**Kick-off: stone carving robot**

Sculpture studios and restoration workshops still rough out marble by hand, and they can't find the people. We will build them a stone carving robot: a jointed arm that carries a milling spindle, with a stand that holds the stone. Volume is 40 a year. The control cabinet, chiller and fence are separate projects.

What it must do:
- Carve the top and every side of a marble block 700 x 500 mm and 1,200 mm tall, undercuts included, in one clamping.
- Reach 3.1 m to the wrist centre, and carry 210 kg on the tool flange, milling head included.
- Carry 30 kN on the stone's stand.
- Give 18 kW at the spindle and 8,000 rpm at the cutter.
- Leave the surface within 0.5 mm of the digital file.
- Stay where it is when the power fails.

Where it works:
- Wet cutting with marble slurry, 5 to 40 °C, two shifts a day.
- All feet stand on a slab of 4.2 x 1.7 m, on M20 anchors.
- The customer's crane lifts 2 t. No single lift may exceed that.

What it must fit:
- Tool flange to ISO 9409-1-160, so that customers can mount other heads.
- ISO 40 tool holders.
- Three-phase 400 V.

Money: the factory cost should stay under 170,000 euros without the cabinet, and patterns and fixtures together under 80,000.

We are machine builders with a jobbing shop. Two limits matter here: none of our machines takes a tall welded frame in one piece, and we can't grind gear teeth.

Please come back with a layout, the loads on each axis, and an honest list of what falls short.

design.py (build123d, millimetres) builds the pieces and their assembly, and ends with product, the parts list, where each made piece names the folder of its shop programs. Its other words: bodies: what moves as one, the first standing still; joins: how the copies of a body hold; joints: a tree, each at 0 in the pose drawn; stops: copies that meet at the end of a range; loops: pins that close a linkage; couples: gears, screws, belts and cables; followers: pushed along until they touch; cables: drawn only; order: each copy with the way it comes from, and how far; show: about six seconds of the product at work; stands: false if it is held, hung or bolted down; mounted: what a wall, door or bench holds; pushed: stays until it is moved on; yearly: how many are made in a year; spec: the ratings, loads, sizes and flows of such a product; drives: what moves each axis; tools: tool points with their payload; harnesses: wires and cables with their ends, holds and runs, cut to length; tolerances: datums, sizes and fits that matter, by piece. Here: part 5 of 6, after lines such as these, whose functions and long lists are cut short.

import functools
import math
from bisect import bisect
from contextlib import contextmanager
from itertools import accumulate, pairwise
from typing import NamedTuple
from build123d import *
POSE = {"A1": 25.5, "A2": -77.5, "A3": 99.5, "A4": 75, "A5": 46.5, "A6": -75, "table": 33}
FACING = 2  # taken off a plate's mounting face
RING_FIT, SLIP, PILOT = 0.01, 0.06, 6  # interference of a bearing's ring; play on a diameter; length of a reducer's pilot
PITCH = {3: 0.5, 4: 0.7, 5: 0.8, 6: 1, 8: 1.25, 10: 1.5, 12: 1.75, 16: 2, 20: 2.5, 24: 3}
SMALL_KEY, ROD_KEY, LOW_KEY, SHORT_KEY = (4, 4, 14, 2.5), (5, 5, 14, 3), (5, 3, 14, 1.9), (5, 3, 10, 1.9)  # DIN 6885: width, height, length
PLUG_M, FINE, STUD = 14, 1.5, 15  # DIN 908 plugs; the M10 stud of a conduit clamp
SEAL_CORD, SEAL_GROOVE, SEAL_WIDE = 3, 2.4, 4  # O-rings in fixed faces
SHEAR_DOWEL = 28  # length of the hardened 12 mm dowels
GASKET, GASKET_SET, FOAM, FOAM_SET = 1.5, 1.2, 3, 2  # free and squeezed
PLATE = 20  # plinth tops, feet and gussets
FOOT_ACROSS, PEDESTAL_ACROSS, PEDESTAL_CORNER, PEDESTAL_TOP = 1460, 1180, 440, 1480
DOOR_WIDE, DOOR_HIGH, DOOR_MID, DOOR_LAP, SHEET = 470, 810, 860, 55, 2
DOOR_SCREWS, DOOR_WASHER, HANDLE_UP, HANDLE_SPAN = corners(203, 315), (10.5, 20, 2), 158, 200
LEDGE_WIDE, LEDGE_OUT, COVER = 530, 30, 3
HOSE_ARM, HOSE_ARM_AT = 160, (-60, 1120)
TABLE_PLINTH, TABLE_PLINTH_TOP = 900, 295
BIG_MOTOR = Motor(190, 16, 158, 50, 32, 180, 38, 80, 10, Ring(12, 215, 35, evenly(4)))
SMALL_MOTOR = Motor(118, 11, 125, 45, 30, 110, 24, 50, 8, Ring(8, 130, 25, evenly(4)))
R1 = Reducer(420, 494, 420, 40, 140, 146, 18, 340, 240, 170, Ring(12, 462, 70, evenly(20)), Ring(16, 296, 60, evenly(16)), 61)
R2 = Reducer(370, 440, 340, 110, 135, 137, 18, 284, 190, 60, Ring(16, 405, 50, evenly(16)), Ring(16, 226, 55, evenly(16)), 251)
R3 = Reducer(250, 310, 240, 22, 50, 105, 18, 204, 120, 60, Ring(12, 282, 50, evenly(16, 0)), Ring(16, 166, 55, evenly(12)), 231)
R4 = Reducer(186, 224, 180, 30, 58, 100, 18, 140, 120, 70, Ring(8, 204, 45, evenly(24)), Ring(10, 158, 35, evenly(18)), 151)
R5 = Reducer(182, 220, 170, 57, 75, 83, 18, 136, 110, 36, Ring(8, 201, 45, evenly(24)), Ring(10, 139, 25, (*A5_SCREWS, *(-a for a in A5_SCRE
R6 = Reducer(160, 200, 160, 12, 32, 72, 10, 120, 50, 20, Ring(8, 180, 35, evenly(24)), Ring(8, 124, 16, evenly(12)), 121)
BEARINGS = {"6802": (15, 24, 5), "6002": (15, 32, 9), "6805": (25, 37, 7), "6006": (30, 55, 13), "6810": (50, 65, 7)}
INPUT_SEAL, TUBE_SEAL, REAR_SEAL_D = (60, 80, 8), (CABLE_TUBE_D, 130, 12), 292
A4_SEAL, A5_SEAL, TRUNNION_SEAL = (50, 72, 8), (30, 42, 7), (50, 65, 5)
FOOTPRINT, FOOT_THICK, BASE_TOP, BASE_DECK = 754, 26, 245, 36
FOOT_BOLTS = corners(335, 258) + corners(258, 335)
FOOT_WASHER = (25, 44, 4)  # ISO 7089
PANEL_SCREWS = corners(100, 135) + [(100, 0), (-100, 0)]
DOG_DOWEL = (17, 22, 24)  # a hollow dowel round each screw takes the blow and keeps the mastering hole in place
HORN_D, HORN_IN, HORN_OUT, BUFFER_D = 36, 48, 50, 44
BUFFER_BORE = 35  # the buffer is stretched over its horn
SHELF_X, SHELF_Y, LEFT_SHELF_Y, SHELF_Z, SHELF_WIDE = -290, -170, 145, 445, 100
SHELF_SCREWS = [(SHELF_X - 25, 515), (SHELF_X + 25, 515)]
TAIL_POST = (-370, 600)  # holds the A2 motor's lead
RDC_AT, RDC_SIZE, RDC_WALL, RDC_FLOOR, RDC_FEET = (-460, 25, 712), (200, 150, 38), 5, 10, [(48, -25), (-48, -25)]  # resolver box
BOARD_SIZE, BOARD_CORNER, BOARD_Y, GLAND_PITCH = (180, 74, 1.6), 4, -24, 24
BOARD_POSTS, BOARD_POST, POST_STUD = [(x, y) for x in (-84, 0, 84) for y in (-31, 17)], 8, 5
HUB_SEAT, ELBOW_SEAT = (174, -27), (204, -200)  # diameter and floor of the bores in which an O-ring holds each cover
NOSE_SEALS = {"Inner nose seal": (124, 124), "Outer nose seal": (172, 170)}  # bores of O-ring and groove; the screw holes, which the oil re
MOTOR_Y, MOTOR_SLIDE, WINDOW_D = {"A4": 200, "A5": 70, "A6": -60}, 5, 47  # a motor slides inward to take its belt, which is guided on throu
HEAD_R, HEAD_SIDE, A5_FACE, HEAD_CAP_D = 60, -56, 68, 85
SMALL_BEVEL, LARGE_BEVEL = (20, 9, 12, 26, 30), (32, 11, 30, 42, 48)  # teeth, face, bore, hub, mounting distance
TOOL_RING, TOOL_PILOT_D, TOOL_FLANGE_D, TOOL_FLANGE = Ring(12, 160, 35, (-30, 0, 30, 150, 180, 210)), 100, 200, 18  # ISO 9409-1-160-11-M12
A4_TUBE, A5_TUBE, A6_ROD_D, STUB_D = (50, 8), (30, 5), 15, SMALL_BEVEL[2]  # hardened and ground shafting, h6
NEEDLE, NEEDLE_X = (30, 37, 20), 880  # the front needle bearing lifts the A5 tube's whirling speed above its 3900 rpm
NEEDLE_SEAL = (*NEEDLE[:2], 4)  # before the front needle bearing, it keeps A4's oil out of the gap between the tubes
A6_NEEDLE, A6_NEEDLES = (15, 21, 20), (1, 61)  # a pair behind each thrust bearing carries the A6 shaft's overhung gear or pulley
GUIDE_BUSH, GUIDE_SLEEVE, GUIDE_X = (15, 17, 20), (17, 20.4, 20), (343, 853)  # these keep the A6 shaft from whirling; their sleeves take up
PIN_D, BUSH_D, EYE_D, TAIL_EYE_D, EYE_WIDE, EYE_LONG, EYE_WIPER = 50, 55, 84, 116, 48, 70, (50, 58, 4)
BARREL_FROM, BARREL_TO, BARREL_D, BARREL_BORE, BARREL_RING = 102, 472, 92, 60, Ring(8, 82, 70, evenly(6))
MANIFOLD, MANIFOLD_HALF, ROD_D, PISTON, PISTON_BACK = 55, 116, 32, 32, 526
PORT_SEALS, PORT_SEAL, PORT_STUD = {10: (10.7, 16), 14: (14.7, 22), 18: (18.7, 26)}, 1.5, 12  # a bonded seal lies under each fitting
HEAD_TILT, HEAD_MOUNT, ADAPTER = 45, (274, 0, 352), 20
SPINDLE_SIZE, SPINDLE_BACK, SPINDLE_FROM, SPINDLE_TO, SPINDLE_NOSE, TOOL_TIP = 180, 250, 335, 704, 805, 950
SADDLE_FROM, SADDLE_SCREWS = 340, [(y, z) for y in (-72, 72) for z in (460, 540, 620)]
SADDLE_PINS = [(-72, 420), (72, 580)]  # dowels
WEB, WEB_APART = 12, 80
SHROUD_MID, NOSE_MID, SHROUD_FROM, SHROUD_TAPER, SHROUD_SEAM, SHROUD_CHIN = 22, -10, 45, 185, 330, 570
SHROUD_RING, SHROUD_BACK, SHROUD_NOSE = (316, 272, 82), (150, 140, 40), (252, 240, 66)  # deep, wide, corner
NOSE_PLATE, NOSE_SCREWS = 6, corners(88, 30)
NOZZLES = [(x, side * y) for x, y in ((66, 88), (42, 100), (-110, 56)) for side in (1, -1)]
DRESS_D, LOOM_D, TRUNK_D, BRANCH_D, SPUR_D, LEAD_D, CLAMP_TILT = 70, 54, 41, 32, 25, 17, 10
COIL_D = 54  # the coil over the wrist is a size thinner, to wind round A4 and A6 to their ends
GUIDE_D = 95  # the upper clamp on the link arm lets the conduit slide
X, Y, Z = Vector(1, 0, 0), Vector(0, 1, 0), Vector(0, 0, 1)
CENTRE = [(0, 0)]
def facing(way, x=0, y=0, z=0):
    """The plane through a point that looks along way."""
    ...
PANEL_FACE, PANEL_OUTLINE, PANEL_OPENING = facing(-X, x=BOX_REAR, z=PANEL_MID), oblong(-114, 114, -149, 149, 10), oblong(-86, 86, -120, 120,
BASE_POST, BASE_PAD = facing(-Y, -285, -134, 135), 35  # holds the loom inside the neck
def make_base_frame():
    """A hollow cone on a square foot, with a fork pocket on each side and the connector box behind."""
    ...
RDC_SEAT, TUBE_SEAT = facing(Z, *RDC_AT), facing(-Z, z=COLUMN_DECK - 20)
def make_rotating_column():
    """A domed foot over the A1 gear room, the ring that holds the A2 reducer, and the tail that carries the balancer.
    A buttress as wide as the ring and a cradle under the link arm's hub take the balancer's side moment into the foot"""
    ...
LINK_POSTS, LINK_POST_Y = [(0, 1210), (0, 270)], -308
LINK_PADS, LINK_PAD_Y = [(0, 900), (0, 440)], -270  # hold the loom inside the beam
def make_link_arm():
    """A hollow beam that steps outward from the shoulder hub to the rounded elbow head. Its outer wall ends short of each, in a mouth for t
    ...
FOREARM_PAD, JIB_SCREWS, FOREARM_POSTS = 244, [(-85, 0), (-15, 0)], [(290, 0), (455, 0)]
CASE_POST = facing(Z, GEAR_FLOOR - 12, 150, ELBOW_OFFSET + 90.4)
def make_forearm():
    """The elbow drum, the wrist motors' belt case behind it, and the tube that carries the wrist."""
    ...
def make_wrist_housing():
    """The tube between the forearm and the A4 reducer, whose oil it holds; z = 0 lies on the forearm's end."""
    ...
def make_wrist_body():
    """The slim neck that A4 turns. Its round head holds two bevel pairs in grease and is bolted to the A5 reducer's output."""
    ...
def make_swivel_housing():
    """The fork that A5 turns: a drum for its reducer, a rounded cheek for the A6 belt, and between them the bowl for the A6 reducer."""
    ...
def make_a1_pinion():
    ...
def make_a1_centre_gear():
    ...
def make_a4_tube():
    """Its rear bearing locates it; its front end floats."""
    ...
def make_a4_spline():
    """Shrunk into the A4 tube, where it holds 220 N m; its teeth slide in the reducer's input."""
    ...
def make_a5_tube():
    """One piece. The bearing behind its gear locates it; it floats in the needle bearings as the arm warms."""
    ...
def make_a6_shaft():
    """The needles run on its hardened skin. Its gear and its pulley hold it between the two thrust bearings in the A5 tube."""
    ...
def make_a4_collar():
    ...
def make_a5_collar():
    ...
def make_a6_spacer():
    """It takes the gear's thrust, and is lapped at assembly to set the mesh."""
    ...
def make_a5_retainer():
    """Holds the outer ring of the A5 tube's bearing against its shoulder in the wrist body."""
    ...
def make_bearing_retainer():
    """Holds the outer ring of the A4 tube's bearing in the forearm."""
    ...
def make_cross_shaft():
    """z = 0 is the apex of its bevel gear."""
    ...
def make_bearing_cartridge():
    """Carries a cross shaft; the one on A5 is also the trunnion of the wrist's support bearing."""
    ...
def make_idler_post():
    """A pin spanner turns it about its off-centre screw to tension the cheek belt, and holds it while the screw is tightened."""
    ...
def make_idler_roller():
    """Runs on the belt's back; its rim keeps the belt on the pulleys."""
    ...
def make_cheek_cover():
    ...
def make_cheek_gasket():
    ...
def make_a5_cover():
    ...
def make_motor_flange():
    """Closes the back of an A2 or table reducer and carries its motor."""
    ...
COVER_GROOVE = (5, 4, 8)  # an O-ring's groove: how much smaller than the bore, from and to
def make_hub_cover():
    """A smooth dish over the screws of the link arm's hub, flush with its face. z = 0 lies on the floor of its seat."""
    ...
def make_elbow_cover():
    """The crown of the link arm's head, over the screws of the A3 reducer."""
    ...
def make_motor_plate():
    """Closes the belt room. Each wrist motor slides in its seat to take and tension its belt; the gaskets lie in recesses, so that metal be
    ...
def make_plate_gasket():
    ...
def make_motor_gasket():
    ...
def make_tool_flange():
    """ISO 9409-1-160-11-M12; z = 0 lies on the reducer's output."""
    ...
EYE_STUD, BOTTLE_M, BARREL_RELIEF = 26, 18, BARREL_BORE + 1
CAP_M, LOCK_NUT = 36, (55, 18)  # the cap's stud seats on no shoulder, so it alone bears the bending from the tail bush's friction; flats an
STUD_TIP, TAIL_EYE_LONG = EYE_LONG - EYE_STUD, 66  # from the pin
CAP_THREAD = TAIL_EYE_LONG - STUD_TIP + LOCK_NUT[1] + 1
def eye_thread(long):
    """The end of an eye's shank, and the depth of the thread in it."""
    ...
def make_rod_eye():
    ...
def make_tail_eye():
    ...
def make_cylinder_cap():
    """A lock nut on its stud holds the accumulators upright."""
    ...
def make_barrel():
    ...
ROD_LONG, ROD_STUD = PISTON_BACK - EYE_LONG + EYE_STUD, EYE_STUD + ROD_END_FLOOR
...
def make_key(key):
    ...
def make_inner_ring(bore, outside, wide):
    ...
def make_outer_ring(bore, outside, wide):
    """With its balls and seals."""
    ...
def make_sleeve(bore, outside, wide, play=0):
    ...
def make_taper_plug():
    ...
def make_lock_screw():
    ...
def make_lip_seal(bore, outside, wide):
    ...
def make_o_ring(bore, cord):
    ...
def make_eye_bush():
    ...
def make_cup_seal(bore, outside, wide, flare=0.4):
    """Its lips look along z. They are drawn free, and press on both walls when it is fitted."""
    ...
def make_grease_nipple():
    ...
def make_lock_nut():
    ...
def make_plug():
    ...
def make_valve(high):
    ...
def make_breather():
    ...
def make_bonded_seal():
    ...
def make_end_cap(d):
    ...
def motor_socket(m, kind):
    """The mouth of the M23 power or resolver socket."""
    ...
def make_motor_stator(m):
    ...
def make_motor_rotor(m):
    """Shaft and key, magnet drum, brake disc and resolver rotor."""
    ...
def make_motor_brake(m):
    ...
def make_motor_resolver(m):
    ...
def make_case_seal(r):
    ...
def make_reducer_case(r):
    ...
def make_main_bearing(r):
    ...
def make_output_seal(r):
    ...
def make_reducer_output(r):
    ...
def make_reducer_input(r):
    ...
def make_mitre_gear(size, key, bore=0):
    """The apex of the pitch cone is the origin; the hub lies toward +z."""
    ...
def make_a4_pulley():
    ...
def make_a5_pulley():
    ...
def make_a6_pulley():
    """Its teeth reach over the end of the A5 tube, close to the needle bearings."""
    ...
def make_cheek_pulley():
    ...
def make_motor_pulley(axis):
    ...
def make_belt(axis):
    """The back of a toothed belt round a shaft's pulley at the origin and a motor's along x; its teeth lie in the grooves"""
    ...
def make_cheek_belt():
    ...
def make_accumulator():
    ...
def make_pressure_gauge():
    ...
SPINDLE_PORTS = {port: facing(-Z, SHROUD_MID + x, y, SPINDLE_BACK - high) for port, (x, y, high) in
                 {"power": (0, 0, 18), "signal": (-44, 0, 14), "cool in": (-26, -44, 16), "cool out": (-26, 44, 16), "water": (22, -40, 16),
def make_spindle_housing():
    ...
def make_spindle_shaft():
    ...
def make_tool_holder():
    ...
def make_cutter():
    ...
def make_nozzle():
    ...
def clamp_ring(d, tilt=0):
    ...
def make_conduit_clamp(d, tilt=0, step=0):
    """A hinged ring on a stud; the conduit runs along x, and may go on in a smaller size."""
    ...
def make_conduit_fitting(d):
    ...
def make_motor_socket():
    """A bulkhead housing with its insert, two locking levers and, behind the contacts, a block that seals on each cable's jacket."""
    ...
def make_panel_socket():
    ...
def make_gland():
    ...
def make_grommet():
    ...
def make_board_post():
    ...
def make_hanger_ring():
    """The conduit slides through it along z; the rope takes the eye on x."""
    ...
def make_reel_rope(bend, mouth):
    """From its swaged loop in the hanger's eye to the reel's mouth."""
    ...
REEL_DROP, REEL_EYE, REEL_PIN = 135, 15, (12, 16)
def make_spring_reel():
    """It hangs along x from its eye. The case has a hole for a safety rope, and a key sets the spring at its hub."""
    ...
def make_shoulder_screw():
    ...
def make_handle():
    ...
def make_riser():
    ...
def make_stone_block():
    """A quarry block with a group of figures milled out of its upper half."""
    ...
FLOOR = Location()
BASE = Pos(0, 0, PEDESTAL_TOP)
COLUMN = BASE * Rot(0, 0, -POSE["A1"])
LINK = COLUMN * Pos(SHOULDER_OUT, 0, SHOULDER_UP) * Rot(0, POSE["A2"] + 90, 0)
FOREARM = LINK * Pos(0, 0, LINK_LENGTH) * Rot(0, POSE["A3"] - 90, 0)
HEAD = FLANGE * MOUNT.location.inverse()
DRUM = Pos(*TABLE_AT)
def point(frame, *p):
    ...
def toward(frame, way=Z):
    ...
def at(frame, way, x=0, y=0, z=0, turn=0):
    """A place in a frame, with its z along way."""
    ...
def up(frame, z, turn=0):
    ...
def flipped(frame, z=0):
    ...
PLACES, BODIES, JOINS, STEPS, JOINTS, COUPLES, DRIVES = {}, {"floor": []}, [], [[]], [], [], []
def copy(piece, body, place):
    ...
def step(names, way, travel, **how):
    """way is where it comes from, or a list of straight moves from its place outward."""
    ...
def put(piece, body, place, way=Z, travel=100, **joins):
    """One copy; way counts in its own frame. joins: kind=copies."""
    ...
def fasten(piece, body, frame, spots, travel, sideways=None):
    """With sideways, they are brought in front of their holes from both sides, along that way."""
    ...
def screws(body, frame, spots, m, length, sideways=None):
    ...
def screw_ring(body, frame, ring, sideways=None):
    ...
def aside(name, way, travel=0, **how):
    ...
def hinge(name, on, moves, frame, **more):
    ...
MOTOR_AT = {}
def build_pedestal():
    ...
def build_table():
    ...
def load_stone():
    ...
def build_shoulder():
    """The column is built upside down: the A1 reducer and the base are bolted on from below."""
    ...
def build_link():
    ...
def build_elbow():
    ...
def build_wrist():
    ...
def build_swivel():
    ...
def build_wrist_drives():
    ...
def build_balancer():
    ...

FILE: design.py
def build_head():
    mount = HEAD * MOUNT.location
    with aside("bracket", toward(mount), 100):
        saddle = put("Saddle", "flange", at(HEAD, X, SPINDLE_SIZE / 2 - FACING))
        webs = [put("Bracket web", "flange", at(HEAD, -Y, y=y), X, weld=saddle) for y in (-WEB_APART / 2, WEB_APART / 2 + WEB)]
        put("Adapter disc", "flange", mount, -Z, weld=webs)
        toe = Vector(SADDLE_X, 0, SADDLE_TO)
        slope = Vector(WEB_ENDS[1][0], 0, WEB_ENDS[1][1]) - toe
        put("Bracket strip", "flange", HEAD * Plane(toe, slope, Y.cross(slope)).location, -Z, weld=webs)
        for spot in SADDLE_PINS:
            put("Flange pin", "flange", at(HEAD, X, SADDLE_X - 30) * Pos(*spot), -Z, press=saddle)
    screw_ring("flange", up(mount, ADAPTER), TOOL_RING, toward(HEAD, Y))
    spindle = [copy("Spindle housing", "flange", HEAD), copy("Spindle shaft", "spindle", HEAD)]
    step(spindle, toward(HEAD, -X), 200)
    screws("flange", at(HEAD, X, SADDLE_X), SADDLE_SCREWS, 12, 40)
    put("Bulkhead", "flange", up(HEAD, SPINDLE_FROM - PLATE), -Z)
    screws("flange", flipped(HEAD, SPINDLE_FROM - PLATE), BULKHEAD_SCREWS, 8, 35)
    with aside("shroud", toward(HEAD), 500):
        nose = put("Nose plate", "flange", up(HEAD, SPINDLE_TO))
        left = put("Left chin", "flange", HEAD, Y, weld=nose)
        right = put("Right chin", "flange", HEAD, -Y, weld=[nose, left])
        side = put("Shroud side", "flange", up(HEAD, SHROUD_SEAM), Y, weld=left)
        put("Shroud side", "flange", flipped(HEAD, SHROUD_CHIN), Y, weld=[right, side])
        for half in PLACES["Shroud side"]:
            put("Shroud cover", "flange", cover := half * SIDE_COVER.location)
            screws("flange", up(cover, SHEET), SIDE_COVER_SCREWS, 3, 6)
    screws("flange", face := up(HEAD, SPINDLE_TO + NOSE_PLATE), NOSE_SCREWS, 8, 20, toward(HEAD, Y))
    fasten("Nozzle", "flange", face, NOZZLES, 120)
    for on in CHIN_SCREWS[1] + CHIN_SCREWS[-1]:
        screws("flange", HEAD * on.location, CENTRE, 5, 12)
    with aside("hood", toward(HEAD, -Z), 300):
        middle = HEAD * Pos(SHROUD_MID)
        cap, cones, bands = put("Hood cap", "flange", back := flipped(middle, SHROUD_FROM)), [], []
        for turn in (0, 180):
            cones.append(put("Hood cone", "flange", up(middle, 0, turn), Y, weld=[cap, *cones]))
            bands.append(put("Hood band", "flange", up(middle, 0, turn), Y, weld=[cones[-1], *bands]))
        for band, place in zip(bands, PLACES["Hood band"]):
            put("Vent grommet", "flange", place * GROMMET.location, travel=10, snap=band)
    for side in (1, -1):
        screws("flange", at(middle, Y * side, y=side * (SHROUD_RING[1] / 2 + SHEET), z=HOOD_SCREW_Z), [(x, 0) for x in HOOD_SCREW_X], 5, 12)
    put("Hood fitting", "flange", up(back, NOSE_PLATE))
    screws("flange", up(back, NOSE_PLATE + 6), FITTING_SCREWS, 5, 12)
    put("Tool holder", "spindle", HEAD, press=spindle[1])  # the drawbar holds it in the taper
    put("Cutter", "spindle", HEAD)
    hinge("spindle", "flange", "spindle", up(HEAD, SPINDLE_TO))


DOOR, HATCH = up(FLOOR, WALL_FROM, -90) * WALL_FACE.location, up(up(DRUM, DRUM_FROM) * DRUM_FACE.location, GASKET_SET)
HOSE_POST = at(FLOOR, -X, -PEDESTAL_ACROSS / 2, *HOSE_ARM_AT)
REEL = at(FOREARM, -Y, JIB_EYE[0], JIB_Y - BRACKET, JIB_EYE[1], -36)
SHELVES = {"right": COLUMN, "left": COLUMN * Pos(2 * SHELF_X, SHELF_Y + LEFT_SHELF_Y) * Rot(0, 0, 180)}
RDC, PANEL_AT = COLUMN * RDC_SEAT.location, up(BASE * PANEL_FACE.location, GASKET_SET)
EARTHS = {"panel": (PANEL_AT * Pos(*PANEL_EARTHS[0], PANEL), Y), "deck": (BASE * Pos(*DECK_EARTH), Y), "arm terminal": (PANEL_AT * Pos(*PANEL_EARTHS[1], PANEL), -Z),
          "hatch": (HATCH * Pos(*HATCH_EARTH, PANEL), -Z), "plinth": (DRUM * Pos(*PLINTH_EARTH, TABLE_PLINTH_TOP), -X),
          **{name: (DRUM * Pos(*spot, DRUM_FROM), way) for name, spot, way in zip(("drum side", "drum back", "table terminal"), DRUM_EARTHS, (-Y, (X + Y).normalized(), Y))}}  # each lug, and the way its wire leaves
# The reel swings on the jib and pays its rope out as the wrist draws the conduit; the rope is drawn at one length
HANGER = FOREARM * Plane((260, 370, 355), (0, -2, 1), (1, -1, -2)).location
REEL_MOUTH = [point(HANGER.inverse() * REEL, REEL_DROP + 92 + out, 0, 8) for out in (18, 0.2)]
CLAMPS = {"dress": (DRESS_D,), "guide": (GUIDE_D,), "tilted": (DRESS_D, CLAMP_TILT), "loom": (LOOM_D,), "trunk": (TRUNK_D,), "branch": (BRANCH_D,), "spur": (SPUR_D,), "lead": (LEAD_D,)}
HOLDS = {kind: {} for kind in CLAMPS}


def grip(name, frame, z=0):
    return {"by": name, "at": point(frame, 0, 0, z), "along": toward(frame)}


def clamp(kind, hold, body, place, way=Z):
    name = put(f"{kind.capitalize()} clamp", body, place, way, STUD + 3)
    HOLDS[kind][hold] = grip(name, place * clamp_ring(*CLAMPS[kind]).location)


def build_dress():
    for side, frame in SHELVES.items():
        put("Conduit shelf", "column", frame, -Y)
        screws("column", at(frame, -Y, y=SHELF_Y - BRACKET), SHELF_SCREWS, 10, 20)
        for kind, spot in zip(("loom", "dress"), SHELF_CLAMPS):
            clamp(kind, f"{side} shelf", "column", frame * Pos(*spot, SHELF_Z))
            put("Nut M10", "column", flipped(frame * Pos(*spot), SHELF_Z - BRACKET), travel=20)
    put("Jib", "forearm", FOREARM)
    screws("forearm", up(FOREARM, FOREARM_PAD + BRACKET), JIB_SCREWS, 10, 20)
    put("Spring reel", "reel", up(REEL, 1))
    put("Shoulder screw", "forearm", REEL, travel=40)
    put("Nut M10", "forearm", flipped(REEL, -BRACKET), travel=20)
    hinge("reel swing", "forearm", "reel", REEL, slack=True)
    ring = put("Hanger ring", "reel", HANGER)
    step([rope := copy("Reel rope", "reel", HANGER)], Z, 10, in_place="threaded")
    JOINS.append([rope, ring, "linked"])
    clamp("dress", "pedestal", "floor", up(HOSE_POST, HOSE_ARM, 90))
    for end, kind, (_, post), (_, pad) in zip(("high", "low"), ("guide", "dress"), LINK_POSTS, LINK_PADS):
        clamp(kind, f"link {end}", "link arm", at(LINK, -Y, y=LINK_POST_Y, z=post, turn=90))
        clamp("loom", f"link {end}", "link arm", at(LINK, Y, y=LINK_PAD_Y, z=pad, turn=-90), [Z * (STUD + 1), Y * 30, X * (60 - pad), Z * -200])
    for kind, spot, turn in zip(("branch", "tilted"), FOREARM_POSTS, (90, 70)):
        clamp(kind, "forearm", "forearm", up(FOREARM * Pos(*spot), FOREARM_PAD, turn))
    clamp("spur", "belt case", "forearm", FOREARM * CASE_POST.location)
    clamp("lead", "tail", "column", at(COLUMN, Y, TAIL_POST[0], LEFT_SHELF_Y, TAIL_POST[1]))
    clamp("trunk", "base", "floor", flipped(BASE * BASE_POST.location, -BASE_PAD), [Z * 30, X * -320])


def build_electrics():
    put("Resolver box", "column", RDC)
    fasten("Bonded seal", "column", up(RDC, RDC_FLOOR), RDC_FEET, 40)
    screws("column", up(RDC, RDC_FLOOR + 1), RDC_FEET, 6, 20)
    fasten("Gland", "column", RDC * GLAND_WALL.location, GLANDS, 20)
    fasten("Board post", "column", RDC * Pos(0, BOARD_Y, RDC_FLOOR), BOARD_POSTS, 50)
    put("Resolver board", "column", board := RDC * Pos(0, BOARD_Y, BOARD_Z))
    screws("column", up(board, BOARD_SIZE[2]), BOARD_POSTS, 3, 6)


def close_covers():
    with aside("access panel", toward(DOOR), 100):
        put("Access panel", "floor", DOOR)
        put("Handle", "floor", DOOR * Pos(0, HANDLE_UP, COVER))
        screws("floor", flipped(DOOR), [(x, -y) for x, y in HANDLE_FEET], 8, 16)
    fasten("Washer M10", "floor", up(DOOR, COVER), DOOR_SCREWS, 10)
    screws("floor", up(DOOR, COVER + DOOR_WASHER[2]), DOOR_SCREWS, 10, 25)
    lid = up(RDC, RDC_SIZE[2])
    with aside("box lid", toward(lid), 100):
        put("Box gasket", "column", up(lid, FOAM_SET - FOAM), -Z, glue=put("Box lid", "column", lid))
    screws("column", up(lid, LID), RDC_LID_SCREWS, 4, 16)
    face = up(PANEL_AT, PANEL)
    put("Panel gasket", "floor", up(PANEL_AT, -GASKET_SET))
    with aside("connector panel", toward(face), 100):
        put("Connector panel", "floor", PANEL_AT)
        put("Conduit fitting", "floor", fitting := face * Pos(*PANEL_FITTING))
        screws("floor", up(fitting, 6), FITTING_SCREWS, 5, 12)
        put("Motor socket", "floor", socket := face * Pos(*MOTOR_SOCKET_AT))
        screws("floor", up(socket, 4), MOTOR_SOCKET_SCREWS, 4, 12)
        put("Panel socket", "floor", face * Pos(*DATA_SOCKET_AT))
    screws("floor", face, PANEL_SCREWS, 6, 16)
    for earth, _ in EARTHS.values():
        screws("floor", up(earth, EARTH_RING), CENTRE, 6, 10)


A5_PHASE, CROSS_PHASE = -POSE["A4"], POSE["A5"] - POSE["A4"]

build_pedestal()
build_table()
with aside("shoulder", Z, 300):
    build_shoulder()
fasten("Washer M24", "floor", up(BASE, FOOT_THICK), FOOT_BOLTS, 10, Y)
fasten("Bolt M24x65", "floor", up(BASE, FOOT_THICK + FOOT_WASHER[2]), FOOT_BOLTS, 70, Y)
build_link()
build_elbow()
build_wrist()
build_swivel()
build_wrist_drives()
build_balancer()
build_dress()
build_electrics()
build_head()
close_covers()
load_stone()

# ======== Wiring

MOTOR_AMPS, SPINDLE_AMPS = {"A1": 18, "A2": 23, "A3": 18, "A4": 7.5, "A5": 7.5, "A6": 7.5, "table": 23}, 32  # at rated torque: 1.45 N m an amp, and 85% through the gears
MOTOR_MM2 = {"A1": 6, "A2": 6, "A3": 6, "table": 4}  # the arm's cables warm each other in their loom
RESOLVER_CORES = [("EXC{}", 10, "red"), ("GND", 7, "blue"), ("SIN{}", 1, "yellow"), ("MID", 2, "green"), ("COS{}", 11, "pink"), ("MID", 12, "grey")]
DATA_CORES = [("+24V_IN", "brown"), ("GND", "white"), ("DATA_A", "green"), ("DATA_B", "yellow")]
SPINDLE_CORES = [("+24V_IO", "brown"), ("0V_IO", "blue"), ("TOOL_HELD", "white"), ("TOOL_FREE", "green"), ("STANDSTILL", "yellow"), ("PTC_1", "grey"), ("PTC_2", "pink")]
HOSES = {**dict.fromkeys(("cool in", "cool out", "water", "air"), (10, 8)), "purge": (6, 4)}  # the air is switched and frees the tool; the purge blows through the nose without a break
LOOM_COVER, DRESS_COVER, COIL_COVER = "conduit 40", "conduit 52", "conduit 40"


def via(frame, *points):
    return [point(frame, *p) for p in points]


def lead_end(on, by, mouth, **more):
    return {"on": on, "by": by, "at": mouth.position, "out": toward(mouth), "row": toward(mouth, X), **more}


def socket_back(panel, socket, by, face, spot, **more):
    """The crimp side of a socket in a panel."""
    return lead_end(panel, by, flipped(face * Pos(*spot)), drawn=socket, fitted_in_place=True, **more)


def motor_plugs(joint, *exits):
    """exits: the ways in which angled plugs lead off, in the motor's frame."""
    m, place, parts = MOTOR_AT[joint]
    plugs = {f"{joint} {kind}": lead_end(part, by, place * motor_socket(m, kind).location, keyed="by its axis label and its length", fitted_in_place=True)
             for kind, by, part in (("power", "M23 6", parts[1]), ("resolver", "M23 12", parts[2]))}
    plugs[f"{joint} power"].update(amps=28, mm2=6)
    for plug, way in zip(plugs.values(), exits):
        plug["exit"] = toward(place, way).normalized()
        plug["row"] = plug["out"].cross(plug["exit"])
    return plugs


def power_cable(joint, source, first=0):
    size, amps = MOTOR_MM2.get(joint, 1.5), MOTOR_AMPS[joint]
    cores = [(f"{joint}_U", "black", amps), (f"{joint}_V", "brown", amps), ("PE", "green-yellow", 0), (f"{joint}_BRAKE+", "red 1 mm2", 1.3), (f"{joint}_BRAKE-", "blue 1 mm2", 1.3), (f"{joint}_W", "grey", amps)]
    return {"kind": f"4x{size}+2x1 screened robot cable", "from": source, "to": f"{joint} power", "cores": [[net, str(first + k), str(k), *rest] for k, (net, *rest) in enumerate(cores, 1)]}


def resolver_cable(joint, source, channel=""):
    cores = [[net.format(channel), str(k if channel else pin), str(pin), colour, 0.05] for k, (net, pin, colour) in enumerate(RESOLVER_CORES, 1)]
    return {"kind": "6x0.25 screened twisted-pair robot cable", "from": source, "to": f"{joint} resolver", "cores": cores}


def straight_cable(kind, source, target, cores, amps, first=0):
    return {"kind": kind, "from": source, "to": target, "cores": [[net, str(first + k), str(k), colour, amps * (net != "PE")] for k, (net, colour) in enumerate(cores, 1)]}


def a1_loop(y):
    """A bundle hangs down into the pedestal and rises for 1.7 m along A1, which twists it by 110 degrees a metre at most"""
    return via(BASE, (-150, 2 * y, 0), (-250, 2 * y, -500), (-360, 2 * y, -1100), (-180, 1.5 * y, -1290), (0, y, -1100), (0, y, -400), (0, y, 240))


def board_ends(*channels):
    return {f"J{k}": {"board": "Resolver board-1", "ref": f"J{k}", "fitted_in_place": True, "keyed": "each lead reaches only the socket behind its gland"} for k in channels}


def glands(*channels):
    return {f"gland {k}": grip(f"Gland-{k}", PLACES["Gland"][k - 1], 7) for k in channels}


BOARD_IN, IN_BOX = f"Screw M3x6-{len(BOARD_POSTS)}", 67
WRIST_TAILS = {"A4 power": 220, "A4 resolver": 285, "A5 power": 235, "A5 resolver": 295, "A6 power": 315, "A6 resolver": 360}

ARM_LOOM = {
    "name": "Arm loom", "after": BOARD_IN,
    "ends": {"motors": socket_back("Connector panel-1", "Motor socket-1", "heavy-duty 42", up(PANEL_AT, PANEL - SOCKET_SEAL), MOTOR_SOCKET_AT, amps=40, mm2=6),
             "data": socket_back("Connector panel-1", "Panel socket-3", "M23 12", PANEL_AT, DATA_SOCKET_AT),
             **motor_plugs("A1", X), **motor_plugs("A2", -X), **motor_plugs("A3", Z - X * 0.3, Z - X * 1.2),
             **motor_plugs("A4", Z, Z + X), **motor_plugs("A5", Z + X, Z * 0.3 + X), **motor_plugs("A6", Z + X * 1.3, Z * 0.3 + X), **board_ends(*range(2, 8))},
    "holds": {**HOLDS["trunk"], **HOLDS["loom"], **HOLDS["branch"], **HOLDS["spur"], **HOLDS["lead"], **glands(*range(2, 8)),
              "fan": {"at": point(COLUMN, -380, 225, 715), "along": toward(COLUMN, (-1, -0.3, 0.2))}},
    "runs": [{"via": ["motors", 279, "base"], "cover": "braid"}, ["data", 262, "base"],
             {"via": ["base", 4100, *a1_loop(-24), *via(COLUMN, (-22, 0, 500), (-26, 70, 660), (-30, 220, 660), (-130, 275, 500)), "left shelf"], "cover": "braid"},
             ["left shelf", 525, *via(COLUMN, (-420, 250, 530), (-380, 170, 640)), "A1 power"],
             ["left shelf", 380, *via(COLUMN, (-420, 282, 495), (-480, 230, 545), (-440, 180, 592)), "tail", 705, *via(COLUMN, (-200, 190, 590), (0, 280, 530), (130, 335, 510)), "A2 power"],
             ["left shelf", 515, *via(COLUMN, (-480, 270, 560), (-530, 220, 710)), "gland 7", IN_BOX, "J7"],
             ["A2 resolver", 605, *via(COLUMN, (90, 370, 560), (-30, 310, 440)), "left shelf", 460, *via(COLUMN, (-400, 290, 540), (-415, 250, 690)), "gland 2", IN_BOX, "J2"],
             {"via": ["left shelf", 420, *via(COLUMN, (-205, 255, 540), (-270, 245, 670)), "fan"], "cover": "braid"},
             *(["fan", 85 + 18 * k, f"gland {k}", IN_BOX, f"J{k}"] for k in (3, 4, 5, 6)),
             {"via": ["left shelf", 965, *via(COLUMN, (-520, 170, 460), (-590, -20, 455), (-510, -210, 460)), "right shelf",
                      1240, *via(COLUMN, (0, -325, 460), (260, -335, 500)), *via(LINK, (40, -290, 80), (10, -230, 280)), "link low", 462, "link high"], "cover": LOOM_COVER},
             {"via": ["link high", 1150, *via(LINK, (0, -245, 1200), (30, -320, 1400)), *via(FOREARM, (170, -290, 230), (280, -130, 277)), "forearm"], "cover": "braid"},
             ["forearm", 610, *via(FOREARM, (270, 200, 270), (150, 330, 170)), "A3 power"],
             ["forearm", 690, *via(FOREARM, (285, 230, 260), (170, 375, 150)), "A3 resolver"],
             {"via": ["forearm", 545, *via(FOREARM, (230, 140, 285), (60, 160, 255)), "belt case"], "cover": "braid"},
             *(["belt case", long, plug] for plug, long in WRIST_TAILS.items())],
    "cables": [*(power_cable(f"A{k}", "motors", 6 * k - 6) for k in range(1, 7)), *(resolver_cable(f"A{k}", f"J{k}", k) for k in range(2, 7)),
               straight_cable("4x0.25 screened twisted-pair robot cable", "data", "J7", DATA_CORES, 0.3)]}

A1_LEAD = {"name": "A1 resolver lead", "after": BOARD_IN, "ends": {"A1 resolver": ARM_LOOM["ends"].pop("A1 resolver"), **board_ends(1)}, "holds": glands(1),
           "runs": [["A1 resolver", 355, *via(COLUMN, (-270, 225, 760)), "gland 1", IN_BOX, "J1"]], "cables": [resolver_cable("A1", "J1", 1)]}

# The conduit slides through the upper clamp of the link arm as A3 folds back, and the coil beside the forearm pays out the length that the wrist winds up.
GUIDED = [HOLDS["guide"]["link high"]["at"] + toward(LINK) * z for z in (-450, -40, 40)]
DRESS_PACK = {
    "name": "Dress pack", "after": "Bulkhead-1",
    "ends": {"supply": {"by": "open", "at": (-1300, HOSE_ARM_AT[0], DRESS_D / 2 + 4), "out": X},
             **{port: lead_end("Spindle housing-1", {"power": "M40 4", "signal": "M23 12"}.get(port, "fitting"), HEAD * mouth.location, fitted_in_place=True) for port, mouth in SPINDLE_PORTS.items()}},
    "holds": {**HOLDS["dress"], **HOLDS["tilted"],
              "panel": {**grip("Conduit fitting-1", PLACES["Conduit fitting"][0], 20), "after": "@connector panel"},
              "hood": {**grip("Hood fitting-1", PLACES["Hood fitting"][0], 20), "after": "Hood fitting-1"}},
    "runs": [{"via": ["supply", 1310, *via(FLOOR, (-1090, -60, 150), (-977, -60, 397), (-832, -60, 774)), "pedestal", 655, *via(FLOOR, (-812, -60, 1403), (-713, -40, 1548)), "panel"], "cover": DRESS_COVER},
             {"via": ["panel", 4640, *via(BASE, (-290, 25, 105)), *a1_loop(24), *via(COLUMN, (22, 0, 500), (14, 30, 700), (5, 200, 820), (0, 380, 690), (-110, 400, 520)), "left shelf"], "cover": "braid"},
             {"via": ["left shelf", 1300, *via(COLUMN, (-570, 260, 475), (-690, -20, 470), (-560, -310, 475)), "right shelf",
                      1000, *via(COLUMN, (27, -422, 480), (254, -415, 490), (400, -400, 620)), "link low",
                      2000, *GUIDED, *via(FOREARM, (25, -410, 25), (190, -450, 150), (340, -390, 260), (400, -260, 310), (415, -120, 315)), "forearm"], "cover": DRESS_COVER},
             {"via": ["forearm", 3770, *via(FOREARM, (550, 230, 220), (640, 460, 140), (660, 710, 120), (570, 920, 220), (390, 970, 390), (240, 810, 510), (200, 560, 500)),
                      *via(HANGER, (0, 0, -40), (0, 0, 40)), *via(FOREARM, (410, 260, 220), (620, 160, 210), (830, 80, 290), (1030, 30, 410), (1230, 20, 530), (1450, 60, 590)), "hood"], "cover": COIL_COVER},
             *(["hood", {"power": 123, "signal": 170}.get(port, 230), port] for port in SPINDLE_PORTS)],
    "cables": [straight_cable("4x10 screened robot cable", "supply", "power", [("SPINDLE_U", "black"), ("SPINDLE_V", "brown"), ("SPINDLE_W", "grey"), ("PE", "green-yellow")], SPINDLE_AMPS),
               straight_cable("7x0.25 screened robot cable", "supply", "signal", SPINDLE_CORES, 0.1, 4),
               *({"kind": f"PU hose {d}x{bore}", "d": d, "from": "supply", "to": port} for port, (d, bore) in HOSES.items())]}

EARTH_ENDS = {**{name: {"on": f"Screw M6x10-{k}", "by": "ring M6", "at": place.position, "out": way, "row": toward(place)} for k, (name, (place, way)) in enumerate(EARTHS.items(), 1)},
              "arm supply": {"by": "open", "at": (-1000, 40, 10), "out": X}, "table supply": {"by": "open", "at": point(DRUM, 0, 680, 10), "out": -Y}}


def earth_lead(name, *run, **more):
    ends = run[0], run[-1]
    return {"name": name, "ends": {end: EARTH_ENDS[end] for end in ends}, "runs": [list(run)], "wires": [["PE", *(f"{end}.1" for end in ends), "10 mm2 green-yellow"]], **more}


EARTH_LEADS = [earth_lead("Earth lead", "panel", 400, *via(BASE, (-520, 250, 120)), "deck"),
               earth_lead("Arm earth", "arm supply", 1270, *via(FLOOR, (-850, 20, 60), (-790, 0, 300), (-770, -30, 1050)), "post", 600, *via(BASE, (-620, -30, -300), (-615, 30, -20), (-570, 70, 40)), "arm terminal",
                          holds={"post": {"tie": "Hose arm-1", "at": point(HOSE_POST, -21, 0, 100), "along": X}}),
               earth_lead("Table earth", "table supply", 470, *via(DRUM, (0, 570, 50), (0, 500, 280)), "table terminal"),
               earth_lead("Hatch earth", "drum side", 215, *via(DRUM, (390, 60, 345)), "hatch"),
               earth_lead("Plinth earth", "drum back", 250, *via(DRUM, (215, 445, 322), (290, 440, 305)), "plinth")]

TABLE_LEADS = [{"name": f"Table {kind} lead", "after": "@table motor",
                "ends": {"hatch": socket_back("Hatch-1", f"Panel socket-{k}", by, HATCH, HATCH_SOCKETS[k - 1]), f"table {kind}": motor_plugs("table")[f"table {kind}"]},
                "runs": [[f"table {kind}", long, *via(DRUM, (85, 255, z), (185, 150, z)), "hatch"]], "cables": [cable("table", "hatch")]}
               for k, kind, by, cable, long, z in ((1, "power", "M23 6", power_cable, 560, 575), (2, "resolver", "M23 12", resolver_cable, 515, 525))]


def copies(piece, shape):
    return [place * shape for place in PLACES[piece]]


if __name__ == "__main__":
    assembly = Compound(children=[
        *copies("Plinth top", make_plinth_top()),  # Plinth top
        *copies("Plinth wall", make_plinth_wall()),  # Plinth wall
        *copies("Anchor lug", make_anchor_lug()),  # Anchor lug
        *copies("Pedestal foot", make_pedestal_foot()),  # Pedestal foot
        *copies("Vent wall", make_vent_wall()),  # Vent wall
        *copies("Pedestal wall", make_pedestal_wall()),  # Pedestal wall
        *copies("Door wall", make_door_wall()),  # Door wall
        *copies("Pedestal rim", make_pedestal_rim()),  # Pedestal rim
        *copies("Pedestal deck", make_pedestal_deck()),  # Pedestal deck
        *copies("Pedestal gusset", make_pedestal_gusset()),  # Pedestal gusset
        *copies("Drip ledge", make_drip_ledge()),  # Drip ledge
        *copies("Vent hood", make_vent_hood()),  # Vent hood
        *copies("Hood roof", make_hood_roof()),  # Hood roof
        *copies("Hose arm", make_hose_arm()),  # Hose arm
        *copies("Foot pin", make_pin(20, 0, 50)),  # Foot pin
        *copies("Diamond pin", make_diamond_pin()),  # Diamond pin
        *copies("Access panel", make_access_panel()),  # Access panel
        *copies("Handle", make_handle()),  # Handle
        *copies("Table plinth top", make_table_plinth_top()),  # Table plinth top
        *copies("Table plinth wall", make_table_plinth_wall()),  # Table plinth wall
        *copies("Drum foot", make_drum_foot()),  # Drum foot
        *copies("Hatch wall", make_hatch_wall()),  # Hatch wall
        *copies("Drum wall", make_drum_wall()),  # Drum wall
        *copies("Drum rim", make_drum_rim()),  # Drum rim
        *copies("Drum deck", make_drum_deck()),  # Drum deck
        *copies("Drum gusset", make_drum_gusset()),  # Drum gusset
        *copies("A2 reducer case", make_reducer_case(R2)),  # A2 reducer case
        *copies("A2 reducer output", make_reducer_output(R2)),  # A2 reducer output
        *copies("A2 reducer input", make_reducer_input(R2)),  # A2 reducer input
        *copies("A2 main bearing", make_main_bearing(R2)),  # A2 main bearing
        *copies("A2 output seal", make_output_seal(R2)),  # A2 output seal
        *copies("A2 case seal", make_case_seal(R2)),  # A2 case seal
        *copies("Rear seal", make_o_ring(REAR_SEAL_D, SEAL_CORD)),  # Rear seal
        *copies("Motor flange", make_motor_flange()),  # Motor flange
        *copies("Input seal", make_lip_seal(*INPUT_SEAL)),  # Input seal
        *copies("Main motor stator", make_motor_stator(BIG_MOTOR)),  # Main motor stator
        *copies("Main motor brake", make_motor_brake(BIG_MOTOR)),  # Main motor brake
        *copies("Main motor resolver", make_motor_resolver(BIG_MOTOR)),  # Main motor resolver
        *copies("Main motor rotor", make_motor_rotor(BIG_MOTOR)),  # Main motor rotor
        *copies("Hatch", make_hatch()),  # Hatch
        *copies("Hatch gasket", make_hatch_gasket()),  # Hatch gasket
        *copies("Panel socket", make_panel_socket()),  # Panel socket
        *copies("Platter", make_platter()),  # Platter
        *copies("Skirt", make_skirt()),  # Skirt
        *copies("Rotating column", make_rotating_column()),  # Rotating column
        *copies("A1 reducer case", make_reducer_case(R1)),  # A1 reducer case
        *copies("A1 reducer output", make_reducer_output(R1)),  # A1 reducer output
        *copies("A1 reducer input", make_reducer_input(R1)),  # A1 reducer input
        *copies("A1 main bearing", make_main_bearing(R1)),  # A1 main bearing
        *copies("A1 output seal", make_output_seal(R1)),  # A1 output seal
        *copies("A1 case seal", make_case_seal(R1)),  # A1 case seal
        *copies("A1 centre gear", make_a1_centre_gear()),  # A1 centre gear
        *copies("Stop dog", make_stop_dog()),  # Stop dog
        *copies("Hollow dowel", make_sleeve(*DOG_DOWEL)),  # Hollow dowel
        *copies("Stop horn", make_stop_horn()),  # Stop horn
        *copies("Buffer", make_sleeve(BUFFER_BORE, BUFFER_D, HORN_OUT)),  # Buffer
        *copies("Stop pad", make_stop_pad()),  # Stop pad
        *copies("Base frame", make_base_frame()),  # Base frame
        *copies("Stop pin", make_stop_pin()),  # Stop pin
        *copies("Stop rail", make_stop_rail()),  # Stop rail
        *copies("Crush block", make_crush_block()),  # Crush block
        *copies("Oil plug", make_plug()),  # Oil plug
        *copies("Taper plug", make_taper_plug()),  # Taper plug
        *copies("Tube seal", make_lip_seal(*TUBE_SEAL)),  # Tube seal
        *copies("Cable guard", make_cable_guard()),  # Cable guard
        *copies("Motor seal", make_o_ring(BIG_MOTOR.spigot_d - 2 * SEAL_CORD, SEAL_CORD)),  # Motor seal
        *copies("A1 pinion", make_a1_pinion()),  # A1 pinion
        *copies("Link arm", make_link_arm()),  # Link arm
        *copies("Core plug", make_end_cap(WINDOW_D)),  # Core plug
        *copies("Hub cover", make_hub_cover()),  # Hub cover
        *copies("Hub cover seal", make_o_ring(HUB_SEAT[0] - COVER_GROOVE[0], SEAL_CORD)),  # Hub cover seal
        *copies("Elbow cover", make_elbow_cover()),  # Elbow cover
        *copies("Elbow cover seal", make_o_ring(ELBOW_SEAT[0] - COVER_GROOVE[0], SEAL_CORD)),  # Elbow cover seal
        *copies("Forearm", make_forearm()),  # Forearm
        *copies("A3 reducer case", make_reducer_case(R3)),  # A3 reducer case
        *copies("A3 reducer output", make_reducer_output(R3)),  # A3 reducer output
        *copies("A3 reducer input", make_reducer_input(R3)),  # A3 reducer input
        *copies("A3 main bearing", make_main_bearing(R3)),  # A3 main bearing
        *copies("A3 output seal", make_output_seal(R3)),  # A3 output seal
        *copies("A3 case seal", make_case_seal(R3)),  # A3 case seal
        *copies("Wrist housing", make_wrist_housing()),  # Wrist housing
        *copies("A4 shaft seal", make_lip_seal(*A4_SEAL)),  # A4 shaft seal
        *copies("Inner nose seal", make_o_ring(NOSE_SEALS["Inner nose seal"][0], SEAL_CORD)),  # Inner nose seal
        *copies("Outer nose seal", make_o_ring(NOSE_SEALS["Outer nose seal"][0], SEAL_CORD)),  # Outer nose seal
        *copies("A4 reducer case", make_reducer_case(R4)),  # A4 reducer case
        *copies("A4 reducer output", make_reducer_output(R4)),  # A4 reducer output
        *copies("A4 reducer input", make_reducer_input(R4)),  # A4 reducer input
        *copies("A4 main bearing", make_main_bearing(R4)),  # A4 main bearing
        *copies("A4 output seal", make_output_seal(R4)),  # A4 output seal
        *copies("A4 case seal", make_case_seal(R4)),  # A4 case seal
        *copies("A5 shaft seal", make_lip_seal(*A5_SEAL)),  # A5 shaft seal
        *copies("Wrist body", make_wrist_body()),  # Wrist body
        *copies("A4 tube", make_a4_tube()),  # A4 tube
        *copies("A4 spline", make_a4_spline()),  # A4 spline
        *copies("Needle bearing", make_sleeve(*NEEDLE, SLIP)),  # Needle bearing
        *copies("Needle seal", make_lip_seal(*NEEDLE_SEAL)),  # Needle seal
        *copies("A4 collar", make_a4_collar()),  # A4 collar
        *copies("Bearing retainer", make_bearing_retainer()),  # Bearing retainer
        *copies("Bearing 6810 inner", make_inner_ring(*BEARINGS["6810"])),  # Bearing 6810 inner
        *copies("Bearing 6810 outer", make_outer_ring(*BEARINGS["6810"])),  # Bearing 6810 outer
        *copies("Key 5x3", make_key(LOW_KEY)),  # Key 5x3
        *copies("Key 5x3x10", make_key(SHORT_KEY)),  # Key 5x3x10
        *copies("A4 pulley", make_a4_pulley()),  # A4 pulley
        *copies("Bearing 6006 inner", make_inner_ring(*BEARINGS["6006"])),  # Bearing 6006 inner
        *copies("Bearing 6006 outer", make_outer_ring(*BEARINGS["6006"])),  # Bearing 6006 outer
        *copies("A5 tube", make_a5_tube()),  # A5 tube
        *copies("Guide bush", make_sleeve(*GUIDE_BUSH, SLIP)),  # Guide bush
        *copies("Guide sleeve", make_sleeve(*GUIDE_SLEEVE)),  # Guide sleeve
        *copies("A6 needle bearing", make_sleeve(*A6_NEEDLE, SLIP)),  # A6 needle bearing
        *copies("A5 collar", make_a5_collar()),  # A5 collar
        *copies("A5 retainer", make_a5_retainer()),  # A5 retainer
        *copies("Bearing 6802 inner", make_inner_ring(*BEARINGS["6802"])),  # Bearing 6802 inner
        *copies("Bearing 6802 outer", make_outer_ring(*BEARINGS["6802"])),  # Bearing 6802 outer
        *copies("A5 pulley", make_a5_pulley()),  # A5 pulley
        *copies("A6 shaft", make_a6_shaft()),  # A6 shaft
        *copies("A6 spacer", make_a6_spacer()),  # A6 spacer
        *copies("Key 4x4", make_key(SMALL_KEY)),  # Key 4x4
        *copies("Key 5x5", make_key(ROD_KEY)),  # Key 5x5
        *copies("A6 pulley", make_a6_pulley()),  # A6 pulley
        *copies("Large mitre gear", make_mitre_gear(LARGE_BEVEL, LOW_KEY)),  # Large mitre gear
        *copies("Small mitre gear", make_mitre_gear(SMALL_BEVEL, SMALL_KEY)),  # Small mitre gear
        *copies("A6 mitre gear", make_mitre_gear(SMALL_BEVEL, ROD_KEY, A6_ROD_D)),  # A6 mitre gear
        *copies("End cap", make_end_cap(HEAD_CAP_D)),  # End cap
        *copies("Trunnion seal", make_lip_seal(*TRUNNION_SEAL)),  # Trunnion seal
        *copies("Swivel housing", make_swivel_housing()),  # Swivel housing
        *copies("A5 reducer case", make_reducer_case(R5)),  # A5 reducer case
        *copies("A5 reducer output", make_reducer_output(R5)),  # A5 reducer output
        *copies("A5 reducer input", make_reducer_input(R5)),  # A5 reducer input
        *copies("A5 main bearing", make_main_bearing(R5)),  # A5 main bearing
        *copies("A5 output seal", make_output_seal(R5)),  # A5 output seal
        *copies("A5 case seal", make_case_seal(R5)),  # A5 case seal
        *copies("A5 cover", make_a5_cover()),  # A5 cover
        *copies("Cross shaft", make_cross_shaft()),  # Cross shaft
        *copies("Bearing 6002 inner", make_inner_ring(*BEARINGS["6002"])),  # Bearing 6002 inner
        *copies("Bearing 6002 outer", make_outer_ring(*BEARINGS["6002"])),  # Bearing 6002 outer
        *copies("Bearing cartridge", make_bearing_cartridge()),  # Bearing cartridge
        *copies("Cheek pulley", make_cheek_pulley()),  # Cheek pulley
        *copies("Cheek belt", make_cheek_belt()),  # Cheek belt
        *copies("Idler post", make_idler_post()),  # Idler post
        *copies("Bearing 6805 inner", make_inner_ring(*BEARINGS["6805"])),  # Bearing 6805 inner
        *copies("Bearing 6805 outer", make_outer_ring(*BEARINGS["6805"])),  # Bearing 6805 outer
        *copies("Idler roller", make_idler_roller()),  # Idler roller
        *copies("Cheek gasket", make_cheek_gasket()),  # Cheek gasket
        *copies("Cheek cover", make_cheek_cover()),  # Cheek cover
        *copies("A6 reducer case", make_reducer_case(R6)),  # A6 reducer case
        *copies("A6 reducer output", make_reducer_output(R6)),  # A6 reducer output
        *copies("A6 reducer input", make_reducer_input(R6)),  # A6 reducer input
        *copies("A6 main bearing", make_main_bearing(R6)),  # A6 main bearing
        *copies("A6 output seal", make_output_seal(R6)),  # A6 output seal
        *copies("A6 case seal", make_case_seal(R6)),  # A6 case seal
        *copies("Tool flange", make_tool_flange()),  # Tool flange
        *copies("Flange pin", make_pin(12, 0, 30)),  # Flange pin
        *copies("Shear dowel", make_pin(12, 0, SHEAR_DOWEL)),  # Shear dowel
        *copies("Long belt", make_belt("A4")),  # Long belt
        *copies("Middle belt", make_belt("A5")),  # Middle belt
        *copies("Short belt", make_belt("A6")),  # Short belt
        *copies("Motor plate", make_motor_plate()),  # Motor plate
        *copies("Plate gasket", make_plate_gasket()),  # Plate gasket
        *copies("Motor gasket", make_motor_gasket()),  # Motor gasket
        *copies("Wrist motor stator", make_motor_stator(SMALL_MOTOR)),  # Wrist motor stator
        *copies("Wrist motor brake", make_motor_brake(SMALL_MOTOR)),  # Wrist motor brake
        *copies("Wrist motor resolver", make_motor_resolver(SMALL_MOTOR)),  # Wrist motor resolver
        *copies("Wrist motor rotor", make_motor_rotor(SMALL_MOTOR)),  # Wrist motor rotor
        *copies("A4 motor pulley", make_motor_pulley("A4")),  # A4 motor pulley
        *copies("A5 motor pulley", make_motor_pulley("A5")),  # A5 motor pulley
        *copies("A6 motor pulley", make_motor_pulley("A6")),  # A6 motor pulley
        *copies("Window cap", make_end_cap(WINDOW_D)),  # Window cap
        *copies("Tail pin", make_tail_pin()),  # Tail pin
        *copies("Lock screw", make_lock_screw()),  # Lock screw
        *copies("Barrel", make_barrel()),  # Barrel
        *copies("Cylinder cap", make_cylinder_cap()),  # Cylinder cap
        *copies("Piston rod", make_piston_rod()),  # Piston rod
        *copies("Piston", make_piston()),  # Piston
        *copies("Piston seal", make_cup_seal(*PISTON_SEAL)),  # Piston seal
        *copies("Barrel seal", make_o_ring(BARREL_BORE + 3, SEAL_CORD)),  # Barrel seal
        *copies("Manifold", make_manifold()),  # Manifold
        *copies("Rod guide", make_rod_guide()),  # Rod guide
        *copies("Rod seal", make_cup_seal(*ROD_SEAL)),  # Rod seal
        *copies("Back-up ring", make_sleeve(*BACK_UP_RING, SLIP)),  # Back-up ring
        *copies("Rod wiper", make_lip_seal(*ROD_WIPER)),  # Rod wiper
        *copies("Port seal M10", make_sleeve(*PORT_SEALS[10], PORT_SEAL)),  # Port seal M10
        *copies("Port seal M14", make_sleeve(*PORT_SEALS[14], PORT_SEAL)),  # Port seal M14
        *copies("Port seal M18", make_sleeve(*PORT_SEALS[18], PORT_SEAL)),  # Port seal M18
        *copies("Accumulator", make_accumulator()),  # Accumulator
        *copies("Fill valve", make_valve(18)),  # Fill valve
        *copies("Burst disc", make_valve(8)),  # Burst disc
        *copies("Breather", make_breather()),  # Breather
        *copies("Pressure gauge", make_pressure_gauge()),  # Pressure gauge
        *copies("Lock nut", make_lock_nut()),  # Lock nut
        *copies("Rod end", make_rod_end()),  # Rod end
        *copies("Tail eye", make_tail_eye()),  # Tail eye
        *copies("Rod eye", make_rod_eye()),  # Rod eye
        *copies("Eye bush", make_eye_bush()),  # Eye bush
        *copies("Eye wiper", make_lip_seal(*EYE_WIPER)),  # Eye wiper
        *copies("Grease nipple", make_grease_nipple()),  # Grease nipple
        *copies("Ear pin", make_ear_pin()),  # Ear pin
        *copies("Pin cap", make_pin_cap()),  # Pin cap
        *copies("Conduit shelf", make_conduit_shelf()),  # Conduit shelf
        *copies("Loom clamp", make_conduit_clamp(LOOM_D)),  # Loom clamp
        *copies("Dress clamp", make_conduit_clamp(DRESS_D)),  # Dress clamp
        *copies("Guide clamp", make_conduit_clamp(GUIDE_D)),  # Guide clamp
        *copies("Jib", make_jib()),  # Jib
        *copies("Spring reel", make_spring_reel()),  # Spring reel
        *copies("Shoulder screw", make_shoulder_screw()),  # Shoulder screw
        *copies("Hanger ring", make_hanger_ring()),  # Hanger ring
        *copies("Reel rope", make_reel_rope(*REEL_MOUTH)),  # Reel rope
        *copies("Branch clamp", make_conduit_clamp(BRANCH_D)),  # Branch clamp
        *copies("Tilted clamp", make_conduit_clamp(DRESS_D, CLAMP_TILT, COIL_D)),  # Tilted clamp
        *copies("Trunk clamp", make_conduit_clamp(TRUNK_D)),  # Trunk clamp

        *copies("Spur clamp", make_conduit_clamp(SPUR_D)),  # Spur clamp
        *copies("Lead clamp", make_conduit_clamp(LEAD_D)),  # Lead clamp
        *copies("Resolver box", make_resolver_box()),  # Resolver box
        *copies("Bonded seal", make_bonded_seal()),  # Bonded seal
        *copies("Gland", make_gland()),  # Gland
        *copies("Board post", make_board_post()),  # Board post
        *copies("Resolver board", make_resolver_board()),  # Resolver board
        *copies("Saddle", make_saddle()),  # Saddle
        *copies("Bracket web", make_bracket_web()),  # Bracket web
        *copies("Adapter disc", make_adapter_disc()),  # Adapter disc
        *copies("Bracket strip", make_bracket_strip()),  # Bracket strip
        *copies("Spindle housing", make_spindle_housing()),  # Spindle housing
        *copies("Spindle shaft", make_spindle_shaft()),  # Spindle shaft
        *copies("Bulkhead", make_bulkhead()),  # Bulkhead
        *copies("Nose plate", make_nose_plate()),  # Nose plate
        *copies("Left chin", make_left_chin()),  # Left chin
        *copies("Right chin", make_right_chin()),  # Right chin
        *copies("Shroud side", make_shroud_side()),  # Shroud side
        *copies("Shroud cover", make_shroud_cover()),  # Shroud cover
        *copies("Nozzle", make_nozzle()),  # Nozzle
        *copies("Hood cap", make_hood_cap()),  # Hood cap
        *copies("Hood cone", make_hood_cone()),  # Hood cone
        *copies("Hood band", make_hood_band()),  # Hood band
        *copies("Vent grommet", make_grommet()),  # Vent grommet
        *copies("Conduit fitting", make_conduit_fitting(DRESS_D)),  # Conduit fitting
        *copies("Hood fitting", make_conduit_fitting(COIL_D)),  # Hood fitting
        *copies("Tool holder", make_tool_holder()),  # Tool holder
        *copies("Cutter", make_cutter()),  # Cutter
        *copies("Box lid", make_box_lid()),  # Box lid
        *copies("Box gasket", make_box_gasket()),  # Box gasket
        *copies("Connector panel", make_connector_panel()),  # Connector panel
        *copies("Panel gasket", make_panel_gasket()),  # Panel gasket
        *copies("Motor socket", make_motor_socket()),  # Motor socket
        *copies("Riser", make_riser()),  # Riser
        *copies("Angle bracket", make_angle_bracket()),  # Angle bracket
        *copies("Angle rib", make_angle_rib()),  # Angle rib
        *copies("Stone block", make_stone_block()),  # Stone block
        *copies("Nut M10", make_nut(10)),  # Nut M10
        *copies("Stud M20x110", make_pin(20, -110, 0)),  # Stud M20x110
        *copies("Nut M20", make_nut(20)),  # Nut M20
        *copies("Bolt M20x150", make_hex_bolt(20, 150)),  # Bolt M20x150
        *copies("Screw M8x16", make_cap_screw(8, 16)),  # Screw M8x16
        *copies("Screw M10x20", make_cap_screw(10, 20)),  # Screw M10x20
        *copies("Screw M16x50", make_cap_screw(16, 50)),  # Screw M16x50
        *copies("Screw M10x30", make_cap_screw(10, 30)),  # Screw M10x30
        *copies("Screw M12x35", make_cap_screw(12, 35)),  # Screw M12x35
        *copies("Stud M20x70", make_pin(20, -70, 0)),  # Stud M20x70
        *copies("Bolt M20x90", make_hex_bolt(20, 90)),  # Bolt M20x90
        *copies("Screw M6x16", make_cap_screw(6, 16)),  # Screw M6x16
        *copies("Screw M16x40", make_cap_screw(16, 40)),  # Screw M16x40
        *copies("Screw M8x40", make_cap_screw(8, 40)),  # Screw M8x40
        *copies("Screw M12x70", make_cap_screw(12, 70)),  # Screw M12x70
        *copies("Screw M10x25", make_cap_screw(10, 25)),  # Screw M10x25
        *copies("Screw M16x60", make_cap_screw(16, 60)),  # Screw M16x60
        *copies("Washer M24", make_sleeve(*FOOT_WASHER)),  # Washer M24
        *copies("Washer M10", make_sleeve(*DOOR_WASHER)),  # Washer M10
        *copies("Bolt M24x65", make_hex_bolt(24, 65)),  # Bolt M24x65
        *copies("Screw M12x50", make_cap_screw(12, 50)),  # Screw M12x50
        *copies("Screw M16x55", make_cap_screw(16, 55)),  # Screw M16x55
        *copies("Screw M8x45", make_cap_screw(8, 45)),  # Screw M8x45
        *copies("Screw M10x35", make_cap_screw(10, 35)),  # Screw M10x35
        *copies("Screw M8x25", make_cap_screw(8, 25)),  # Screw M8x25
        *copies("Screw M5x16", make_cap_screw(5, 16)),  # Screw M5x16
        *copies("Screw M8x35", make_cap_screw(8, 35)),  # Screw M8x35
        *copies("Screw M8x70", make_cap_screw(8, 70)),  # Screw M8x70
        *copies("Screw M8x20", make_cap_screw(8, 20)),  # Screw M8x20
        *copies("Screw M6x20", make_cap_screw(6, 20)),  # Screw M6x20
        *copies("Screw M6x35", make_cap_screw(6, 35)),  # Screw M6x35
        *copies("Screw M3x6", make_cap_screw(3, 6)),  # Screw M3x6
        *copies("Screw M12x40", make_cap_screw(12, 40)),  # Screw M12x40
        *copies("Screw M5x12", make_cap_screw(5, 12)),  # Screw M5x12
        *copies("Screw M4x16", make_cap_screw(4, 16)),  # Screw M4x16
        *copies("Screw M4x12", make_cap_screw(4, 12)),  # Screw M4x12
        *copies("Screw M6x10", make_cap_screw(6, 10)),  # Screw M6x10
        *copies("Bolt M16x60", make_hex_bolt(16, 60)),  # Bolt M16x60
        *copies("Nut M16", make_nut(16)),  # Nut M16
    ])

# ======== Product

GREY, DARK, GREEN, PALE, BLACK = "#8c8f8b paint", "#3a3d3e paint", "#666b63 paint", "#c4c5bf paint", "#1d1f20 paint"
MADE = [  # material, finish, pieces
    ("mild steel S235", "#55584f paint", ["Plinth wall", "Plinth top", "Table plinth wall", "Table plinth top", "Anchor lug"]),
    ("mild steel S235", GREEN, ["Pedestal foot", "Pedestal wall", "Door wall", "Vent wall", "Pedestal rim", "Pedestal deck", "Pedestal gusset", "Drip ledge", "Vent hood", "Hood roof", "Hose arm",
                                "Drum foot", "Drum wall", "Hatch wall", "Hatch", "Drum rim", "Drum deck", "Drum gusset"]),
    ("mild steel S235", "#8f8d83 paint", ["Platter", "Skirt", "Angle bracket", "Angle rib", "Access panel", "Jib", "Pin cap"]),
    ("mild steel S235", BLACK, ["Saddle", "Bracket web", "Bracket strip", "Adapter disc", "Conduit shelf", "Connector panel"]),
    ("ductile iron", "#55595a paint", ["Base frame"]),
    ("ductile iron", "#787b77 paint", ["Rotating column", "Link arm"]),
    ("ductile iron", PALE, ["Wrist body", "Swivel housing"]),
    ("aluminium A356", GREY, ["Forearm"]),
    ("aluminium 6061-T6", PALE, ["Wrist housing", "A5 cover", "Cheek cover"]),
    ("aluminium 6061-T6", GREY, ["Motor plate", "Motor flange", "Resolver box", "Box lid"]),
    ("aluminium 6061-T6", "#787b77 paint", ["Hub cover", "Elbow cover"]),
    ("aluminium 6061-T6", "aluminium", ["Bulkhead"]),
    ("aluminium 1050-H14", "aluminium", ["Stop pad", "Crush block"]),
    ("stainless steel 304", "#b5b0a2 paint", ["Hood cone", "Hood band", "Hood cap", "Shroud cover"]),
    ("stainless steel 304", DARK, ["Shroud side", "Left chin", "Right chin", "Nose plate"]),
    ("structural steel S355", "blackened steel", ["Idler roller"]),
    ("stainless steel 304", "stainless steel", ["Bearing retainer", "A5 retainer"]),
    ("structural steel S355", GREY, ["Barrel", "Cylinder cap", "Tail eye", "Rod eye", "Rod end"]),
    ("ductile iron", GREY, ["Manifold"]),
    ("structural steel S355", DARK, ["Stop dog", "Stop rail"]),
    ("rubber NBR", "black rubber", ["Cheek gasket", "Panel gasket", "Hatch gasket"]),
    ("foam", "black rubber", ["Box gasket", "Plate gasket", "Motor gasket"]),
    ("acetal (POM)", "black plastic", ["Cable guard"]),
    ("alloy steel 42CrMo4", "steel", ["Cross shaft", "Bearing cartridge", "Idler post", "A4 collar", "A5 collar", "A6 spacer", "A4 spline", "A1 pinion", "A1 centre gear"]),
    ("alloy steel 42CrMo4", "nickel", ["Tool flange", "Tail pin", "Ear pin", "Stop pin", "Stop horn"]),
    ("hardened shaft steel", "chrome", ["Piston rod"]),
    ("hardened shaft steel", "steel", ["A4 tube", "A5 tube", "A6 shaft"]),
    ("phosphor bronze", "bronze", ["Piston", "Rod guide"]),
    ("FR4", "green plastic", ["Resolver board"]),
]
PIECES = {name: {"folder": name.lower().replace(" ", "_"), "material": material, "finish": finish} for material, finish, names in MADE for name in names}


def threads(on, spots, d, depth, male=False, pitch=None):
    return [{"male": male, "d": d, "pitch": pitch or PITCH[d], "from": on.from_local_coords((*spot, 0)), "to": on.from_local_coords((*spot, -depth))} for spot in spots]


def buy(piece, name, finish, grams, material="steel", **more):
    PIECES[piece] = {"bought": name, "finish": finish, "material": material, "grams": grams, **more}


for piece, ends in {"Cylinder cap": [(CAP_M, facing(-Z, z=STUD_TIP), CAP_THREAD, True)], "Piston": [(24, facing(Z, z=PISTON), PISTON + 3, False)],
                    "Piston rod": [(24, facing(-Z), PISTON, True), (24, facing(Z, z=ROD_LONG), EYE_STUD, True)],
                    "Tail eye": [(CAP_M, *eye_thread(TAIL_EYE_LONG), False)], "Rod eye": [(24, *eye_thread(EYE_LONG), False)]}.items():
    PIECES[piece]["threads"] = [thread for m, on, long, male in ends for thread in threads(on, CENTRE, m, long, male, 2)]
PIECES["Plinth top"]["threads"] = threads(Plane.XY.offset(PLATE), ANCHORS, 20, PLATE)
PIECES["Table plinth top"]["threads"] = threads(Plane.XY.offset(PLATE), DRUM_ANCHORS, 20, PLATE)
for piece in PLACES:
    kind, _, size = piece.partition(" ")
    if standard := {"Screw": "ISO4762", "Bolt": "ISO4017", "Nut": "ISO4032", "Stud": "ROD", "Washer": "ISO7089"}.get(kind):
        PIECES[piece] = {"bought": f"{standard} {size}"}
PIECES.update({"Foot pin": {"bought": "ISO2338 20x50"}, "Flange pin": {"bought": "ISO2338 12x30"}, "Gland": {"bought": "GLAND M12"},
               "Lock nut": {"bought": f"ISO4035 M{CAP_M}x2"}, "Barrel seal": {"bought": "ORING 63x3"}, "Motor seal": {"bought": "ORING 174x3"}, "Rear seal": {"bought": f"ORING {REAR_SEAL_D}x3"}})
PIECES.update({piece: {"bought": f"ORING {bore}x{SEAL_CORD}"} for piece, (bore, _) in NOSE_SEALS.items()})
